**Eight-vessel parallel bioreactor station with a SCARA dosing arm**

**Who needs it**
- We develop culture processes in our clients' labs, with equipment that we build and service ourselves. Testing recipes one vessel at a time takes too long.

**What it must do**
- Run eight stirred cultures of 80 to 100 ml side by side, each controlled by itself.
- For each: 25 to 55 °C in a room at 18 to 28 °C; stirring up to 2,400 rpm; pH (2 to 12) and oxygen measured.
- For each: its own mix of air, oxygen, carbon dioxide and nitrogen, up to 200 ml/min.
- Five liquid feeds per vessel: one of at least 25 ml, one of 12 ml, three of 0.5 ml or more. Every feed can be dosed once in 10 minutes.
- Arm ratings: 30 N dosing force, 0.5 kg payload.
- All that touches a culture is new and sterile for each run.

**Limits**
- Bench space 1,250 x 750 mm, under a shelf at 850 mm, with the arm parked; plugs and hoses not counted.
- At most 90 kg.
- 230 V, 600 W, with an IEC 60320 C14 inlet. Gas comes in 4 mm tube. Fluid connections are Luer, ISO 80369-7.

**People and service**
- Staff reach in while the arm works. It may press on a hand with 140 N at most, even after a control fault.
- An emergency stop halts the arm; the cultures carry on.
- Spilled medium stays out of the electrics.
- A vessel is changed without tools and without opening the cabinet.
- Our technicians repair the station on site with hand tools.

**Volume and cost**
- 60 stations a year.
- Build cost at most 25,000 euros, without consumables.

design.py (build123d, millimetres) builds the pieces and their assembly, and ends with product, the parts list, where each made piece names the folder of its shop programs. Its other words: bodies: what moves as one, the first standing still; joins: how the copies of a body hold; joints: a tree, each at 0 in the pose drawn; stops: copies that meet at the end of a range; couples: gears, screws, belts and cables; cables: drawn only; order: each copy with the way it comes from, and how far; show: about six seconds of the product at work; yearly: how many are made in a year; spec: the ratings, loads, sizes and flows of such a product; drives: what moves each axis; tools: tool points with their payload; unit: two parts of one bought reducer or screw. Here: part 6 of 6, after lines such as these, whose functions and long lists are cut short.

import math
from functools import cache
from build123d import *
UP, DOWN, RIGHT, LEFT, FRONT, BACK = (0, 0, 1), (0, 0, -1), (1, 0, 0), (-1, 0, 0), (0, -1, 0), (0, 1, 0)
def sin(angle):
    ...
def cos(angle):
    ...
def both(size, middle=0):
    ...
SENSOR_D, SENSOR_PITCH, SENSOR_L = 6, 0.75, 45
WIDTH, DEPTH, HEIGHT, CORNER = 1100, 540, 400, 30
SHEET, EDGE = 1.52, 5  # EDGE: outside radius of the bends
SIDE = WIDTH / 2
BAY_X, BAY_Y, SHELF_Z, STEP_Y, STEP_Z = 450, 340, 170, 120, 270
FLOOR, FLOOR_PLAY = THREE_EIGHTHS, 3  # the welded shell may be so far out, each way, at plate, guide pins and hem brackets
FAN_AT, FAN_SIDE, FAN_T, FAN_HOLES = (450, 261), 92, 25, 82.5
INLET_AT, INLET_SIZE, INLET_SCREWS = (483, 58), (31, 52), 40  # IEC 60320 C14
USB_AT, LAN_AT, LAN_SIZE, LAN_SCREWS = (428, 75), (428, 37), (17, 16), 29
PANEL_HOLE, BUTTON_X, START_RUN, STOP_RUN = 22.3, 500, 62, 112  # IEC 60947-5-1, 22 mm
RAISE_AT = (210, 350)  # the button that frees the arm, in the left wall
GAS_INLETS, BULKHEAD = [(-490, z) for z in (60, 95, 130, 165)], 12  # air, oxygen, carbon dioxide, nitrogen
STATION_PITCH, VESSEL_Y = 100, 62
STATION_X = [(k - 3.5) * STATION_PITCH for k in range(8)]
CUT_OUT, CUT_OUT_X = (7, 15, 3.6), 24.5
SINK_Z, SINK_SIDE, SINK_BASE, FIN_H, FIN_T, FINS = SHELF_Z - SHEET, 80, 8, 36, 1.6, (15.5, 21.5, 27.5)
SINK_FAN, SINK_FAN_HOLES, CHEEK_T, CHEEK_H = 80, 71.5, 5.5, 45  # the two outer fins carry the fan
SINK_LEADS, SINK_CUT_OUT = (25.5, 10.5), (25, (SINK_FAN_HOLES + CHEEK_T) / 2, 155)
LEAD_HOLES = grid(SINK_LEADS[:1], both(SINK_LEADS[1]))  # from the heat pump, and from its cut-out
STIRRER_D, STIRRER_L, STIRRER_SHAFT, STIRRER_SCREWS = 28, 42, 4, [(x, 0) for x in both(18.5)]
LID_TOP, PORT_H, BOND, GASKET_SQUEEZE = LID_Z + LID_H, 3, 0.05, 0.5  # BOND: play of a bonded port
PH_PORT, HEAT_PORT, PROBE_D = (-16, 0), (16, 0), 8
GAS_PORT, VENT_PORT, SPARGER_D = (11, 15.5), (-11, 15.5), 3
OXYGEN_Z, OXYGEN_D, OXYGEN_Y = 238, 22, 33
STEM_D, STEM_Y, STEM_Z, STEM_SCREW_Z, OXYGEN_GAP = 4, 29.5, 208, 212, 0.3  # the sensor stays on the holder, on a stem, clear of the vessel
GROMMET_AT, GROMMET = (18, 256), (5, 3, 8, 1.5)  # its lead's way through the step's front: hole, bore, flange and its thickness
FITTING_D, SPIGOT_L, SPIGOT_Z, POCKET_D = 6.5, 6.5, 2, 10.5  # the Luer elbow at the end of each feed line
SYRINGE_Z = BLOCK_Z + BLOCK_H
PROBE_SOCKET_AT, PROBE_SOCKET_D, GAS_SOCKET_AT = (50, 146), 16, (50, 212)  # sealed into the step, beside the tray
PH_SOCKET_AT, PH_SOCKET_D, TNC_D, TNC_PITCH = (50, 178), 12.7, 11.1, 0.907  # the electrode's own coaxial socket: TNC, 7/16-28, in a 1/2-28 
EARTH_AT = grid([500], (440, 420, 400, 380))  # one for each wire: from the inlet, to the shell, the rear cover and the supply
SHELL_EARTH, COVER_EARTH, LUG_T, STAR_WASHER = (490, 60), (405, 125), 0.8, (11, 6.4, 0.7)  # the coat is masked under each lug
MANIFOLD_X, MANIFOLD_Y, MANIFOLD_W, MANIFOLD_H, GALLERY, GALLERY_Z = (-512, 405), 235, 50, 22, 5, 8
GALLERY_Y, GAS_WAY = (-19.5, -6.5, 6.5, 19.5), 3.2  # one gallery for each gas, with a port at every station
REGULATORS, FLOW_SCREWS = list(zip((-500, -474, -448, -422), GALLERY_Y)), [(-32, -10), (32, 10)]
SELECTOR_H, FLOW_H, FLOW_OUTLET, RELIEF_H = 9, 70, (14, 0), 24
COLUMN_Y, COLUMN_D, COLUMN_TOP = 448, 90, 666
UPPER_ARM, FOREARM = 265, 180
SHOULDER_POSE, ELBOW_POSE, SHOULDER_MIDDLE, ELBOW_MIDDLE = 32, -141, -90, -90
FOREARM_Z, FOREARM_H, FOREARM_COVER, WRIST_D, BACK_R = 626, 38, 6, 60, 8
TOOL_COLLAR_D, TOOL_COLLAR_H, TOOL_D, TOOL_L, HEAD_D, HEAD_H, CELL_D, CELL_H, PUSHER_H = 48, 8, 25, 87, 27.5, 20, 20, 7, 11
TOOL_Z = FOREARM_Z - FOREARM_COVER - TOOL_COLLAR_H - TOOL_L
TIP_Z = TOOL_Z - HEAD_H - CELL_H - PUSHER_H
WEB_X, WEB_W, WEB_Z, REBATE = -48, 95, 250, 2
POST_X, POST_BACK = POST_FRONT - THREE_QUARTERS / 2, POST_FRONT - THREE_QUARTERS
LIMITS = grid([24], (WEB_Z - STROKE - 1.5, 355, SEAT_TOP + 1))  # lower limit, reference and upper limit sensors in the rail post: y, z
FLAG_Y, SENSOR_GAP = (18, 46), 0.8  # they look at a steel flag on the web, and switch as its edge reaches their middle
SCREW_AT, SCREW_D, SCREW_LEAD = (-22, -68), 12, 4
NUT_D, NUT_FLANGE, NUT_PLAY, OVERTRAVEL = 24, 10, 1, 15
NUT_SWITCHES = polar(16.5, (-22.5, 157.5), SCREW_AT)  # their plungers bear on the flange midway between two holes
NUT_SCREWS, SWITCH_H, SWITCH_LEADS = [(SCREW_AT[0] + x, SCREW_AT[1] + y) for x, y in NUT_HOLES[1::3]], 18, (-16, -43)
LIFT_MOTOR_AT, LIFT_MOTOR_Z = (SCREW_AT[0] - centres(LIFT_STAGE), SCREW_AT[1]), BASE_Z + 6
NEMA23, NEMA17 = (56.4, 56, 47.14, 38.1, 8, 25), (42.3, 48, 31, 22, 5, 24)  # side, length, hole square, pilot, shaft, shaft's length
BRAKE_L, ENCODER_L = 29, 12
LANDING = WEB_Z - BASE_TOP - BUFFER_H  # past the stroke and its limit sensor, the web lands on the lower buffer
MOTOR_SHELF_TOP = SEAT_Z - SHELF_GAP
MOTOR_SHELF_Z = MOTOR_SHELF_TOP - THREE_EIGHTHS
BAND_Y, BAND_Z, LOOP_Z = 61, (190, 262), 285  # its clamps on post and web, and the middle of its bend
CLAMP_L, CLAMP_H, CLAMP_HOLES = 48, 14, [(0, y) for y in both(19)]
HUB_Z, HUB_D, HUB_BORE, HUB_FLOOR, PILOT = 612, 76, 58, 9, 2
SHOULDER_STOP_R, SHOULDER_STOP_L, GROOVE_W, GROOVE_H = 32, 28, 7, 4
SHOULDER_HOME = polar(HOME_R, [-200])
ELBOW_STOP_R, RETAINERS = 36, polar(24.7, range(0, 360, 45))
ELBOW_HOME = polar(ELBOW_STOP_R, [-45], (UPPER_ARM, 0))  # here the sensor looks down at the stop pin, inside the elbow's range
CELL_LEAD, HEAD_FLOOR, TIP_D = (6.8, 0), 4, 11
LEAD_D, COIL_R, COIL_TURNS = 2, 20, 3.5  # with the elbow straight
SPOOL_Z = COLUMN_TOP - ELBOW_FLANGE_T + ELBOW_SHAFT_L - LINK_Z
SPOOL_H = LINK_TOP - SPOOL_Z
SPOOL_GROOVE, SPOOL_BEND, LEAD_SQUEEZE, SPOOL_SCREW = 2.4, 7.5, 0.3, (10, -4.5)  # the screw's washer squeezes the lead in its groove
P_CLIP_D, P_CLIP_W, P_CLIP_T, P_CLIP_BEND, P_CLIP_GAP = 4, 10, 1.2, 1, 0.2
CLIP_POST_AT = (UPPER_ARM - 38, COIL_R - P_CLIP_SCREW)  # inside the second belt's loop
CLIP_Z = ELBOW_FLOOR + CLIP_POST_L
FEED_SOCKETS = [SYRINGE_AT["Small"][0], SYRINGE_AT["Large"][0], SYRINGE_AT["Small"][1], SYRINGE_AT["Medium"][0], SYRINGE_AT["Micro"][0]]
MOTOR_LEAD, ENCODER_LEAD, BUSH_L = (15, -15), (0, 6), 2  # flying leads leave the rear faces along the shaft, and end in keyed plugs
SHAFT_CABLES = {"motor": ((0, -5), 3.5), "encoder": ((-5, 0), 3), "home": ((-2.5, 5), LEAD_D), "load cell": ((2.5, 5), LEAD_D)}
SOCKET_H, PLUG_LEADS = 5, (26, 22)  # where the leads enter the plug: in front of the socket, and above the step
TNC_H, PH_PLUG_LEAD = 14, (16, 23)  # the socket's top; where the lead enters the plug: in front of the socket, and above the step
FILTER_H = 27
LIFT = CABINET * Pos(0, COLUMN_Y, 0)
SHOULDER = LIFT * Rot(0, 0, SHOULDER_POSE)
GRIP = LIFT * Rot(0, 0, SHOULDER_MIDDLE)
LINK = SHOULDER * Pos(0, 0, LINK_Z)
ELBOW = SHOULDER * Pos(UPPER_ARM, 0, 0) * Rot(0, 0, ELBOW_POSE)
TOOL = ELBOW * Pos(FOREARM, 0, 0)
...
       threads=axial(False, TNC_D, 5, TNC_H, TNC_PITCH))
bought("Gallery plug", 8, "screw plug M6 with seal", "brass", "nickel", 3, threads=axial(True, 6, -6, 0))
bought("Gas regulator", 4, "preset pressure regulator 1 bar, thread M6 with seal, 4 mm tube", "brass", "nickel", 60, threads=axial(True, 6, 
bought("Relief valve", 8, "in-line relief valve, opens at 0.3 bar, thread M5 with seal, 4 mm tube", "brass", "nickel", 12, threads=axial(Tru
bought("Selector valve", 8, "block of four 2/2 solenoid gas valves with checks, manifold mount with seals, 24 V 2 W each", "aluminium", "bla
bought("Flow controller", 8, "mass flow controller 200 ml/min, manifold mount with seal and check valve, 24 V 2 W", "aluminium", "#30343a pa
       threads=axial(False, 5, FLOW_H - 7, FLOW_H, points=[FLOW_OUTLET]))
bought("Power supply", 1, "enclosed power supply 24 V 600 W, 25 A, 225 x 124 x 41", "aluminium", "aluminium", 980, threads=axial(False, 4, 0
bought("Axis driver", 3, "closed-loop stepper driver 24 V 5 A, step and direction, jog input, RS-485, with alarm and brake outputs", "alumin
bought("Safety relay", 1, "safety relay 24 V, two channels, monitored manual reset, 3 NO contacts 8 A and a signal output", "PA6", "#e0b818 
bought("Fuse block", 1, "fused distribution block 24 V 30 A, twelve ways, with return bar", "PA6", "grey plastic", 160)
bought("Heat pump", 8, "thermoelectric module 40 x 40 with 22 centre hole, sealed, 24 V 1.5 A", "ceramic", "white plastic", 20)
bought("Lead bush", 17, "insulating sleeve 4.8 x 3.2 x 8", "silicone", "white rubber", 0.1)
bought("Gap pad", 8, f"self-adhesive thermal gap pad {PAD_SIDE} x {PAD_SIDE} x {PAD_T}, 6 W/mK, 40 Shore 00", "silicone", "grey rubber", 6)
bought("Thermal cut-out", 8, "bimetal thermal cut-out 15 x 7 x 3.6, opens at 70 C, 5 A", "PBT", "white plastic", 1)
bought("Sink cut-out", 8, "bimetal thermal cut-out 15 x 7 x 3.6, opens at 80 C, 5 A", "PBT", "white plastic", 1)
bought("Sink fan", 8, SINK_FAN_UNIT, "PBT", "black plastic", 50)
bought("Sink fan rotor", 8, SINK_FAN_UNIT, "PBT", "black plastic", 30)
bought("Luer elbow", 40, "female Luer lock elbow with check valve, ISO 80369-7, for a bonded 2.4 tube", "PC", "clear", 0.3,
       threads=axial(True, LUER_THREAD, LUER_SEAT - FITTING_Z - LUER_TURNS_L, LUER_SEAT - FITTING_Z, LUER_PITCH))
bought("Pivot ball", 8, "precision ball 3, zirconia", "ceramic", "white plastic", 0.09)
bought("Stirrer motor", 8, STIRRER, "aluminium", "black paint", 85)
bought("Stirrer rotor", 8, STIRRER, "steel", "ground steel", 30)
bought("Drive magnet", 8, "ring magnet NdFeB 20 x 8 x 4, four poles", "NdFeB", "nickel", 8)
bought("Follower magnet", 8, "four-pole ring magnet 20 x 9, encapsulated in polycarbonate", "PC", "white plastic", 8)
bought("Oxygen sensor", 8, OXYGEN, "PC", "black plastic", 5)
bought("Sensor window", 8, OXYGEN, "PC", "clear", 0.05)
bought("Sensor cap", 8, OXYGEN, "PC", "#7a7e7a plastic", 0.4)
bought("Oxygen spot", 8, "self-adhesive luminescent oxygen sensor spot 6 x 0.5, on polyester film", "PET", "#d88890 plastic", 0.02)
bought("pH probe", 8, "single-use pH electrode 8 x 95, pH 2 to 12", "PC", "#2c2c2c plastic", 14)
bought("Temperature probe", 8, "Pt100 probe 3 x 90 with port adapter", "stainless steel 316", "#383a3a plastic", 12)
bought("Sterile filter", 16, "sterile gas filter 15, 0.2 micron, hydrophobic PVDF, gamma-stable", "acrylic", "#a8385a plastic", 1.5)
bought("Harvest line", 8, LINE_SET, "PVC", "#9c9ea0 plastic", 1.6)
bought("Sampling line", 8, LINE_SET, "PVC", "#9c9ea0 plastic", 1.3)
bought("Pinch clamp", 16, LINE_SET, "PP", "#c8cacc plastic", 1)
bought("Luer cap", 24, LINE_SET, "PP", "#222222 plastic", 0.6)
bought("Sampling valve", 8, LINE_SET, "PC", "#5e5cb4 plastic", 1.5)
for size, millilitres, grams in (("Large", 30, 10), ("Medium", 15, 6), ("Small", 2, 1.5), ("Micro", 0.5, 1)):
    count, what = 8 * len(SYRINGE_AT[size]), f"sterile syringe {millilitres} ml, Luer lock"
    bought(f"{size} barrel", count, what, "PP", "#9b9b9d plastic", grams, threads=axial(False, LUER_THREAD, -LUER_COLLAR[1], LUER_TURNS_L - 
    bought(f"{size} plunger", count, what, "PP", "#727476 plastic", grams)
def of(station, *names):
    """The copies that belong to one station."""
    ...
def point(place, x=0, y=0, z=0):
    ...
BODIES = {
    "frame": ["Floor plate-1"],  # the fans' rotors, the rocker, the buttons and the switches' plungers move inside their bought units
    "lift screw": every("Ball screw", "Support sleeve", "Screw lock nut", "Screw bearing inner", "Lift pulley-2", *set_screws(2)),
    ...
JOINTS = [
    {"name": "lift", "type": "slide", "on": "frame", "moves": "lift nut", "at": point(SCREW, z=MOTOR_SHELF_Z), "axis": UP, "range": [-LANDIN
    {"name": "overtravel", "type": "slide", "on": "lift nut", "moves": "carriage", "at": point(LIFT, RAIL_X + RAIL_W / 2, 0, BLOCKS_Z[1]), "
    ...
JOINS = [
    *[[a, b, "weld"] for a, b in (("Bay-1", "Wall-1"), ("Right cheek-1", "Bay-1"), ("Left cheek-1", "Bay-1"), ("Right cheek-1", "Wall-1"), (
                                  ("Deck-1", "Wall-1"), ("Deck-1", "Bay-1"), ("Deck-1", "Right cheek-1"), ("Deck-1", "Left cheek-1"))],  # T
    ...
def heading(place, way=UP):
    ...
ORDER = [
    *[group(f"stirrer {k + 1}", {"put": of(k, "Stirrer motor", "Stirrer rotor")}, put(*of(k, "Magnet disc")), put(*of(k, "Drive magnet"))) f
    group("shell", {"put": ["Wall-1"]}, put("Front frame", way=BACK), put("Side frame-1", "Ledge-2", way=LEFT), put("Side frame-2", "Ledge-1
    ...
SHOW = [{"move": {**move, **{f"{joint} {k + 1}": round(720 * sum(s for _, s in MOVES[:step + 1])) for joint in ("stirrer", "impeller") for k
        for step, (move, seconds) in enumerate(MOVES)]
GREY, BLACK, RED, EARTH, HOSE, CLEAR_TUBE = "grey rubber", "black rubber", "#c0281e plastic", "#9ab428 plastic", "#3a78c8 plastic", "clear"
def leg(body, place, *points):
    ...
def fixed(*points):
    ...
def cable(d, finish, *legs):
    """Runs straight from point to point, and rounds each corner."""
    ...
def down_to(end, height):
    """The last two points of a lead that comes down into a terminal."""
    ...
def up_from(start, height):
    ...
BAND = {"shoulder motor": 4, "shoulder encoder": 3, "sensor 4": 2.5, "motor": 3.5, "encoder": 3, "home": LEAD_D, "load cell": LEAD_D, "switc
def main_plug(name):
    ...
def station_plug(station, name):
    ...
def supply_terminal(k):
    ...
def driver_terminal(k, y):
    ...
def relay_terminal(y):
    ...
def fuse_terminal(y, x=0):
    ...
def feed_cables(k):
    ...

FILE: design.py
def probe_cables(k):
    """From the vessel to its two plugs, and from their sockets down to the board; the oxygen sensor's lead stays in the station, under the tray."""
    vessel, station, lid, (x, y), (grommet_x, grommet_z) = VESSELS[k], STATIONS[k], LID_TOP + PORT_H, PROBE_SOCKET_AT, GROMMET_AT
    (reach, height), level, rim = PH_PLUG_LEAD, STEP_Z + PLUG_LEADS[1], STEP_Z - 5.5
    to_board = lambda name: fixed(*down_to(station_plug(k, name), 60))
    return [
        cable(2, BLACK, leg("frame", vessel, (PH_PORT[0], 7, lid + 7), (-19, 16, lid + 7), (-19, 41, lid + 7), (-19, 41, STEP_Z + height), (30, 41, STEP_Z + height)),
              leg("frame", station * PH_PLUG, (0, -reach - 12, height), (0, -reach, height))),
        cable(2.5, BLACK, leg("frame", vessel, (HEAT_PORT[0] + 7.5, 0, lid + 5), (42, 0, lid + 5), (x, 41, level), (x, y - PLUG_LEADS[0] - VESSEL_Y, level))),
        *[cable(2.5, BLACK, leg("frame", station, *up_from((*socket, STEP_Z - 18), 150)), to_board(name)) for name, socket in (("pH", PH_SOCKET_AT), ("temperature", PROBE_SOCKET_AT))],
        cable(2.5, BLACK, leg("frame", vessel, *up_from((0, -STEM_Y, OXYGEN_Z + OXYGEN_D / 2), rim), (22, -STEM_Y, rim), (42, -8, rim), (42, 22, rim), (grommet_x, 42, grommet_z)),
              leg("frame", station, (grommet_x, STEP_Y + 20, grommet_z), (grommet_x, STEP_Y + 20, 200)), to_board("oxygen")),
    ]


def station_cables(k):
    vessel, station, filter_top, valves = VESSELS[k], STATIONS[k], LID_TOP + PORT_H + FILTER_H, MANIFOLD * Pos(STATION_X[k], 0, 0)
    fuse, lane, power = fuse_terminal(-40 + 4.6 * k), 76 + 4.5 * (7 - k), station_plug(k, "power")
    pump, (cut_x, cut_y, cut_z) = station_plug(k, "heat pump"), Vector(SINK_CUT_OUT) + (0, CUT_OUT[2] / 2, 0)
    stirrer, fan = STIRRER_Z - STIRRER_L + 5, STIRRER_Z - CHEEK_H - FAN_T / 2
    return feed_cables(k) + probe_cables(k) + [
        cable(4, GREY, fixed(*up_from(fuse, lane), (fuse[0] - 30, fuse[1], lane), (fuse[0] - 30, 204, lane), (power[0] + 20, 204, lane), *down_to(power, lane))),
        cable(3, GREY, fixed(*up_from(station_plug(k + 1, "bus in"), 50), *down_to(station_plug(k, "bus out"), 50)) if k < 7
              else fixed(*up_from(main_plug("bus"), 146), *down_to(station_plug(k, "bus out"), 146))),
        cable(1.2, BLACK, leg("frame", vessel, (*SINK_LEADS, SINK_Z + 1), (*SINK_LEADS, 135), (46, SINK_LEADS[1], 135), (46, SINK_LEADS[1], 70)), fixed(*down_to((pump[0] + 2, *pump[1:]), 64))),
        cable(1.2, RED, leg("frame", vessel, (SINK_LEADS[0], CUT_OUT[1] / 2, SINK_Z + 2.2), (SINK_LEADS[0], SINK_LEADS[1] - 2, SINK_Z + 2.2))),
        cable(1.2, RED, leg("frame", vessel, (SINK_LEADS[0], 1.5 - CUT_OUT[1] / 2, SINK_Z + 4), (*LEAD_HOLES[0], SINK_Z + 4), (*LEAD_HOLES[0], 145), (46, LEAD_HOLES[0][1], 145),
                            (46, cut_y, cut_z), (cut_x + CUT_OUT[1] / 2, cut_y, cut_z))),
        cable(1.2, RED, leg("frame", vessel, (cut_x - CUT_OUT[1] / 2, cut_y, cut_z), (0, cut_y, cut_z)), fixed(*down_to((pump[0] - 2, *pump[1:]), 140))),
        cable(3, BLACK, leg("frame", vessel, (STIRRER_D / 2 - 0.1, 0, stirrer), (56, 0, stirrer), (56, 0, 50)), fixed(*down_to(station_plug(k, "stirrer"), 50))),
        cable(2.5, BLACK, leg("frame", vessel, (SINK_FAN / 2 - 0.25, 0, fan), (51, 0, fan), (51, 0, 58)), fixed(*down_to(station_plug(k, "fan"), 58))),
        cable(3, GREY, leg("frame", valves, *up_from((-13, 0, CONTROLLER_Z + 68), 120)), fixed(*down_to(station_plug(k, "gas"), FLOOR + 120))),
        cable(3, GREY, leg("frame", valves, *up_from((31, -20, CONTROLLER_Z + 8), 60)), fixed(*down_to(station_plug(k, "valves"), FLOOR + 60))),
        cable(4, HOSE, leg("frame", valves, *up_from((*FLOW_OUTLET, CONTROLLER_Z + FLOW_H + RELIEF_H - 8), 160)), leg("frame", station, *down_to((*GAS_SOCKET_AT, STEP_Z - 10), 220))),
        cable(4, CLEAR_TUBE, leg("frame", station, *up_from((*GAS_SOCKET_AT, STEP_Z + 4), 310)), leg("frame", vessel, *down_to((*GAS_PORT, filter_top), filter_top + 25))),
    ]


def mains_cables():
    tab = lambda y, z: (SIDE - 32, INLET_AT[0] + y, INLET_AT[1] + z)
    shell_lug, cover_lug = (SHELL_EARTH[0] - 21, DEPTH - SHEET - 2, SHELL_EARTH[1]), (COVER_EARTH[0] - 21, DEPTH - 2, COVER_EARTH[1])
    barrel = FLOOR + STAR_WASHER[2] + 2
    to_lug = lambda k, x, z: [*down_to((x, EARTH_AT[k][1], barrel), z), (EARTH_AT[k][0] - 21, EARTH_AT[k][1], barrel)]
    return [
        *[cable(2.6, finish, fixed(tab(y, 11.5), (470, *tab(y, 11.5)[1:]), *down_to(supply_terminal(k), tab(y, 11.5)[2])))
          for finish, y, k in (("#6a4226 plastic", 7, 8), ("#2a5ab4 plastic", -7, 7))],
        cable(3, EARTH, fixed(tab(0, 15.5), (462, *tab(0, 15.5)[1:]), *to_lug(0, 462, tab(0, 15.5)[2]))),
        cable(3, EARTH, fixed(shell_lug, (450, *shell_lug[1:]), (450, 500, shell_lug[2]), *to_lug(1, 455, 50))),
        cable(3, EARTH, fixed(cover_lug, (350, *cover_lug[1:]), (350, 470, cover_lug[2]), *to_lug(2, 450, cover_lug[2]))),
        cable(3, EARTH, fixed(*up_from(supply_terminal(6), 55), *to_lug(3, 458, 55))),
        *[cable(4.5, finish, fixed(*up_from(supply_terminal(k), z), (fuse_terminal(y)[0], 395, z), *down_to(fuse_terminal(y), z)))
          for finish, k, y, z in ((RED, 1, 40, 84), (BLACK, 4, 32, 92))],
    ]

def panel_cables():
    behind = lambda k, depth, x=0: leg("frame", PANEL_PARTS[k], (x, 0, -depth), (x, 0, -depth - 25))
    inward, usb = lambda at, depth, x: [(SIDE - depth, *at), (x, *at)], main_plug("USB")
    return [
        cable(4, GREY, behind(0, 42), fixed((BUTTON_X, 220, 150), *down_to(relay_terminal(-38), 150))),
        cable(4, GREY, behind(1, 34), fixed((BUTTON_X - 8, 220, 140), *down_to(relay_terminal(-30), 140))),
        cable(3, GREY, behind(0, 42, 5), fixed((BUTTON_X + 10, 220, 160), *down_to(fuse_terminal(25), 160))),
        cable(3, GREY, behind(0, 42, -5), fixed((BUTTON_X - 20, 322, 200), (-480, 322, 230), (-480, RAISE_AT[0] + 30, 300)), behind(3, 34, 4)[::-1]),
        cable(4, GREY, behind(3, 34, -4), fixed((-470, RAISE_AT[0] - 4, 245), (-470, 335, 245), *down_to(driver_terminal(0, -24), 175))),
        cable(4, GREY, fixed(*up_from(fuse_terminal(18), 130), *down_to(relay_terminal(10), 130))),
        cable(4, GREY, fixed(*up_from(fuse_terminal(10), 122), (450, 280, 122), (400, 270, 122), *down_to(main_plug("power"), 122))),
        cable(3, GREY, fixed(*up_from(relay_terminal(-12), 132), *down_to(main_plug("relay"), 132))),
        cable(2.5, BLACK, fixed((SIDE - 14, FAN_AT[0], FAN_AT[1] - FAN_SIDE / 2 + 0.25), (SIDE - 14, FAN_AT[0], 160), *down_to(main_plug("fan"), 160))),
        cable(4, BLACK, fixed(*inward(USB_AT, 26, 500), (480, USB_AT[0], 110), (330, USB_AT[0], 110), *down_to((usb[0], usb[1] + 30, usb[2] + 5), 110), (usb[0], usb[1] + 2, usb[2] + 5))),
        cable(5, GREY, fixed(*inward(LAN_AT, 28, 430), (400, 385, 70), *down_to(main_plug("Ethernet"), 70))),
        *[cable(4, GREY, fixed(*up_from(relay_terminal(22 + 8 * k), 145 + 5 * k), (150, 315, 145 + 5 * k), (-170, 315, 145 + 5 * k), *down_to(driver_terminal(k, -14), 145 + 5 * k)))
          for k in range(3)],
        *[cable(4, GREY, fixed(*up_from(main_plug(f"drive {k + 1}"), 110 + 5 * k), (150, 305, 110 + 5 * k), (-190, 305, 110 + 5 * k), *down_to(driver_terminal(k, -34), 110 + 5 * k)))
          for k in range(3)],
        *[cable(4, HOSE, fixed((x, DEPTH - 18, z), (x, 470, z), (to_x, 330, z + 45), *down_to((to_x, MANIFOLD_Y + to_y, FLOOR + MANIFOLD_H + 40), z + 45)))
          for (x, z), (to_x, to_y) in zip(GAS_INLETS, REGULATORS)],
    ]


def over_the_floor(k, y, z, end, height):
    """From behind the rail post down beside the lift's base, and along lane k in front of it."""
    x, lane, low = -168 - 4 * k, 338 - 3 * k, FLOOR + 2
    return leg("frame", LIFT, (x, y, z), (x, y, low)) + fixed((x, lane, low), (130, lane, low), (170, 370, height), *down_to(end, height))


def encoder_lead(body, place, length):
    return leg(body, place, *up_from((*ENCODER_LEAD, -ENCODER_L - BUSH_L), -ENCODER_L - BUSH_L - length))


def lift_cables():
    def to_driver(d, x, z, y, height):
        return cable(d, BLACK, leg("frame", LIFT_MOTOR, (x, 0, z)), fixed((-160 - y / 2, COLUMN_Y + LIFT_MOTOR_AT[1], LIFT_MOTOR_Z - z), *down_to(driver_terminal(0, y), height)))

    return [to_driver(5, -NEMA23[0] / 2 - 5, 4 - NEMA23[1], 38, 112), to_driver(3, -28, -NEMA23[1] - 18, 32, 122),
            cable(4, BLACK, encoder_lead("frame", LIFT_ENCODER, 20), fixed(*down_to(driver_terminal(0, 26), 170))),
            *[cable(2.5, BLACK, leg("frame", LIFT, (FLAG_X - SENSOR_GAP - SENSOR_L, y, z)), over_the_floor(k, y, z, main_plug(f"sensor {k + 1}"), 50 + 3 * k)) for k, (y, z) in enumerate(LIMITS)]]


def band_cable(name, start, drop, *onward):
    """One lead of the flat cable: from its start through the fixed clamp, over the loop, and down through the web's clamp to the height drop."""
    k, widths = list(BAND).index(name), list(BAND.values())
    y, fixed_x, moving_x = BAND_Y - sum(widths) / 2 + sum(widths[:k]) + widths[k] / 2, POST_BACK + CLAMP_H / 2, WEB_X + CLAMP_H / 2
    z, radius = 160 - 5 * k, (moving_x - fixed_x) / 2
    lead = cable(BAND[name], BLACK, start(y, z), leg("frame", LIFT, (fixed_x, y, z), (fixed_x, y, BAND_Z[0] + 6)))
    lead["through"] += [["carriage", point(LIFT, fixed_x + radius * (1 - cos(a)), y, LOOP_Z + radius * sin(a)), [round(sin(a), 4), 0, round(cos(a), 4)]] for a in (0, 90, 180)]
    lead["through"] += cable(BAND[name], BLACK, leg("carriage", LIFT, (moving_x, y, BAND_Z[1] + 6), (moving_x, y, drop)), *onward)["through"]
    return lead


def elbow_coil(low, high):
    """The coil rises clockwise. It keeps its length, so its radius shrinks as the elbow winds it."""
    wrap, centre = 360 * COIL_TURNS - ELBOW_POSE, LINK * Pos(UPPER_ARM, 0, 0)
    radius, steps, slope = COIL_R * 360 * COIL_TURNS / wrap, round(wrap / 45), (high - low) / (math.tau * COIL_R * COIL_TURNS)
    places = [centre * Rot(0, 0, COIL_START - wrap * k / steps) * Pos(radius, 0, low + (high - low) * k / steps) for k in range(steps + 1)]
    return [["upper link" if k < steps / 2 else "forearm", point(place), heading(place, (0, -1, slope))] for k, place in enumerate(places)]


def arm_cables():
    """Nine leads reach the carriage in the flat cable; four of them go on through the grip and up the hollow shoulder shaft."""
    def from_driver(k, y):
        return lambda _, z: fixed(*up_from(driver_terminal(k, y), z))

    def from_floor(lane, end, height):
        return lambda y, z: over_the_floor(lane, y, z, end, height)[::-1]

    def up_the_shaft(name, top=8):
        x, y = SHAFT_CABLES[name][0]
        return leg("carriage", GRIP, (x, y, drop), (x, y, MOTOR_SHELF_TOP + 4)) + leg("upper link", SHOULDER, (x, y, HUB_Z - 20), (x, y, HUB_Z + top))

    def along_the_link(x, z, level):  # in the clip both leads wear one adhesive-lined shrink sleeve, which it squeezes
        return leg("upper link", LINK, (x, 25, -24), (x, 25, z), (178 + x * 3, 25, z), (205 + x * 3, 25, level),
                   *[(end, COIL_R, level) for end in both(P_CLIP_W / 2 + 2, CLIP_POST_AT[0])])

    def to_load_cell(lead):
        level = SPOOL_H + LEAD_SQUEEZE - LEAD_D / 2
        groove = [SPOOL * Pos(SPOOL_BEND, SPOOL_BEND, level) * Rot(0, 0, angle) for angle in (0, -45)]
        lead["through"] += elbow_coil(in_clip, SPOOL_Z + level) + [["forearm", point(place, SPOOL_BEND), heading(place, FRONT)] for place in groove]
        lead["through"] += cable(LEAD_D, BLACK, leg("forearm", SPOOL, (SPOOL_BEND, 0, level), (0, 0, level)),
                                 leg("forearm", ELBOW, (0, 0, FOREARM_Z + 14), *down_to((FOREARM + CELL_LEAD[0], 0, cell), FOREARM_Z + 14)))["through"]
        return lead

    def to_switch(k):
        hole, top = (SWITCH_LEADS[0] + 1.3 - 2.6 * k, SWITCH_LEADS[1]), MOTOR_SHELF_TOP + SWITCH_H
        return leg("carriage", LIFT, (*hole, drop), (*hole, top + 12), *down_to((*NUT_SWITCHES[k], top), top + 12))

    drop, rear, home, cell = 238, -NEMA17[1] - BUSH_L, SHOULDER_HOME[0], TOOL_Z - HEAD_H
    in_clip = CLIP_Z + P_CLIP_T + LEAD_D / 2
    return [
        band_cable("shoulder motor", from_driver(1, 7), drop - 5, leg("carriage", ARM_MOTORS[0], *down_to((*MOTOR_LEAD, rear), drop - 5 - MOTOR_SHELF_Z))),
        band_cable("shoulder encoder", from_driver(1, 12), drop - 11, encoder_lead("carriage", ARM_ENCODERS[0], 11)[::-1]),
        band_cable("sensor 4", from_floor(3, main_plug("sensor 4"), 59), drop, leg("carriage", LIFT, *down_to((*home, HOME_SENSOR_Z - SENSOR_L), drop))),
        band_cable("motor", from_driver(2, 17), drop, up_the_shaft("motor", 14), leg("upper link", ARM_MOTORS[1], *down_to((*MOTOR_LEAD, rear), rear - 9))),
        band_cable("encoder", from_driver(2, 22), drop, up_the_shaft("encoder"), encoder_lead("upper link", ARM_ENCODERS[1], 6)[::-1]),
        band_cable("home", from_floor(4, main_plug("sensor 5"), 62), drop, up_the_shaft("home"), along_the_link(-1.5, 24, in_clip + LEAD_D),
                   leg("upper link", LINK, (UPPER_ARM + 12, 35, 58.5), (UPPER_ARM + ELBOW_STOP_R, 0, 58.5), *down_to((*ELBOW_HOME[0], GROOVE_H + SENSOR_L), 58.5))),
        to_load_cell(band_cable("load cell", from_floor(5, main_plug("load cell"), 65), drop, up_the_shaft("load cell"), along_the_link(1.5, 21, in_clip))),
        *[band_cable(f"switch {k + 1}", from_floor(6 + k, relay_terminal(-22 + 4 * k), 124 + 3 * k), drop, to_switch(k)) for k in range(2)],
    ]


CABLES = mains_cables() + panel_cables() + lift_cables() + arm_cables() + [one for k in range(8) for one in station_cables(k)]

FILTER_MOUTH = LID_TOP + PORT_H + FILTER_H - 1
product = {
    "name": "Parallel bioreactor station with SCARA dosing arm",
    "yearly": 60,
    "pieces": PIECES,
    "bodies": BODIES,
    "joins": JOINS,
    "joints": JOINTS,
    "stops": [{"joint": "lift", "at": -LANDING, "between": ["Carriage web-1", "Lower buffer-1"]},
              {"joint": "overtravel", "at": 0, "between": ["Motor shelf-1", "Ball nut-1"]}, {"joint": "overtravel", "at": OVERTRAVEL, "between": ["Guide screw-1", "Ball nut-1"]}],
    "couples": [
        {"follows": "lift screw", "drive": "lift", "ratio": -360 / SCREW_LEAD, "between": ["Ball screw-1", "Ball nut-1"], "unit": True},
        {"follows": "lift rotor", "drive": "lift screw", "between": ["Lift pulley-1", "Lift pulley-2"], "belt": "Lift belt-1"},
        {"follows": "shoulder idler", "drive": "shoulder", "between": ["Shoulder pinion-1", "Shoulder wheel-1"], "belt": "Shoulder second belt-1"},
        {"follows": "shoulder rotor", "drive": "shoulder idler", "between": ["Motor pulley-1", "Shoulder pulley-1"], "belt": "Shoulder first belt-1"},
        {"follows": "elbow idler", "drive": "elbow", "between": ["Elbow pinion-1", "Elbow wheel-1"], "belt": "Elbow second belt-1"},
        {"follows": "elbow rotor", "drive": "elbow idler", "between": ["Motor pulley-2", "Elbow pulley-1"], "belt": "Elbow first belt-1"},
        # Each impeller follows its stirrer 1:1 by a magnetic coupling through the vessel's floor (Drive magnet to Follower magnet, 6.5 apart).
    ],
    "drives": [  # steppers are rated at half their holding torque, the lift at a third; it gives this force upward only
        {"joint": "lift", "by": ["Lift motor-1", "Lift rotor-1"], "rated": 500, "peak": 800, "speed": 50, "brake": True},
        {"joint": "shoulder", "by": ["Arm motor-1", "Arm rotor-1"], "rated": 5, "peak": 9, "speed": 90},
        {"joint": "elbow", "by": ["Arm motor-2", "Arm rotor-2"], "rated": 2.3, "peak": 4.5, "speed": 120},
        *[{"joint": f"stirrer {k + 1}", "by": of(k, "Stirrer motor", "Stirrer rotor"), "rated": 0.02, "peak": 0.05, "speed": 2400 * 6} for k in range(8)],
    ],
    "tools": [{"on": "Pusher-1", "at": point(TOOL, z=TIP_Z), "payload_kg": 0.5}],
    "cables": CABLES,
    "order": ORDER,
    "show": SHOW,

    "spec": {
        "grams": 72000,
        "volts": 230, "watts": 600,
        "loads": [{"on": "Pusher-1", "newtons": newtons, "way": UP, "at": point(TOOL, z=TIP_Z)} for newtons in (30, 120)],  # dosing, and the whole carriage on a bottomed plunger
        "flows": [
            {"of": "air", "bar": 0.3, "bore": 1.5, "in": point(VESSELS[0], *GAS_PORT, FILTER_MOUTH), "out": point(VESSELS[0], *VENT_PORT, FILTER_MOUTH)},
            {"of": "air", "bar": 1, "bore": 3, "in": point(MANIFOLD, *REGULATORS[0], MANIFOLD_H - 8), "out": point(MANIFOLD, STATION_X[7], GALLERY_Y[0], MANIFOLD_H - 1)},
            {"of": "water", "bar": 0.5, "bore": 1, "in": point(STATIONS[0], *FEED_SOCKETS[1], SYRINGE_Z), "out": point(STATIONS[0] * LUER_ELBOWS[1], SPIGOT_L - 1, 0, SPIGOT_Z)},
        ],
    },
}
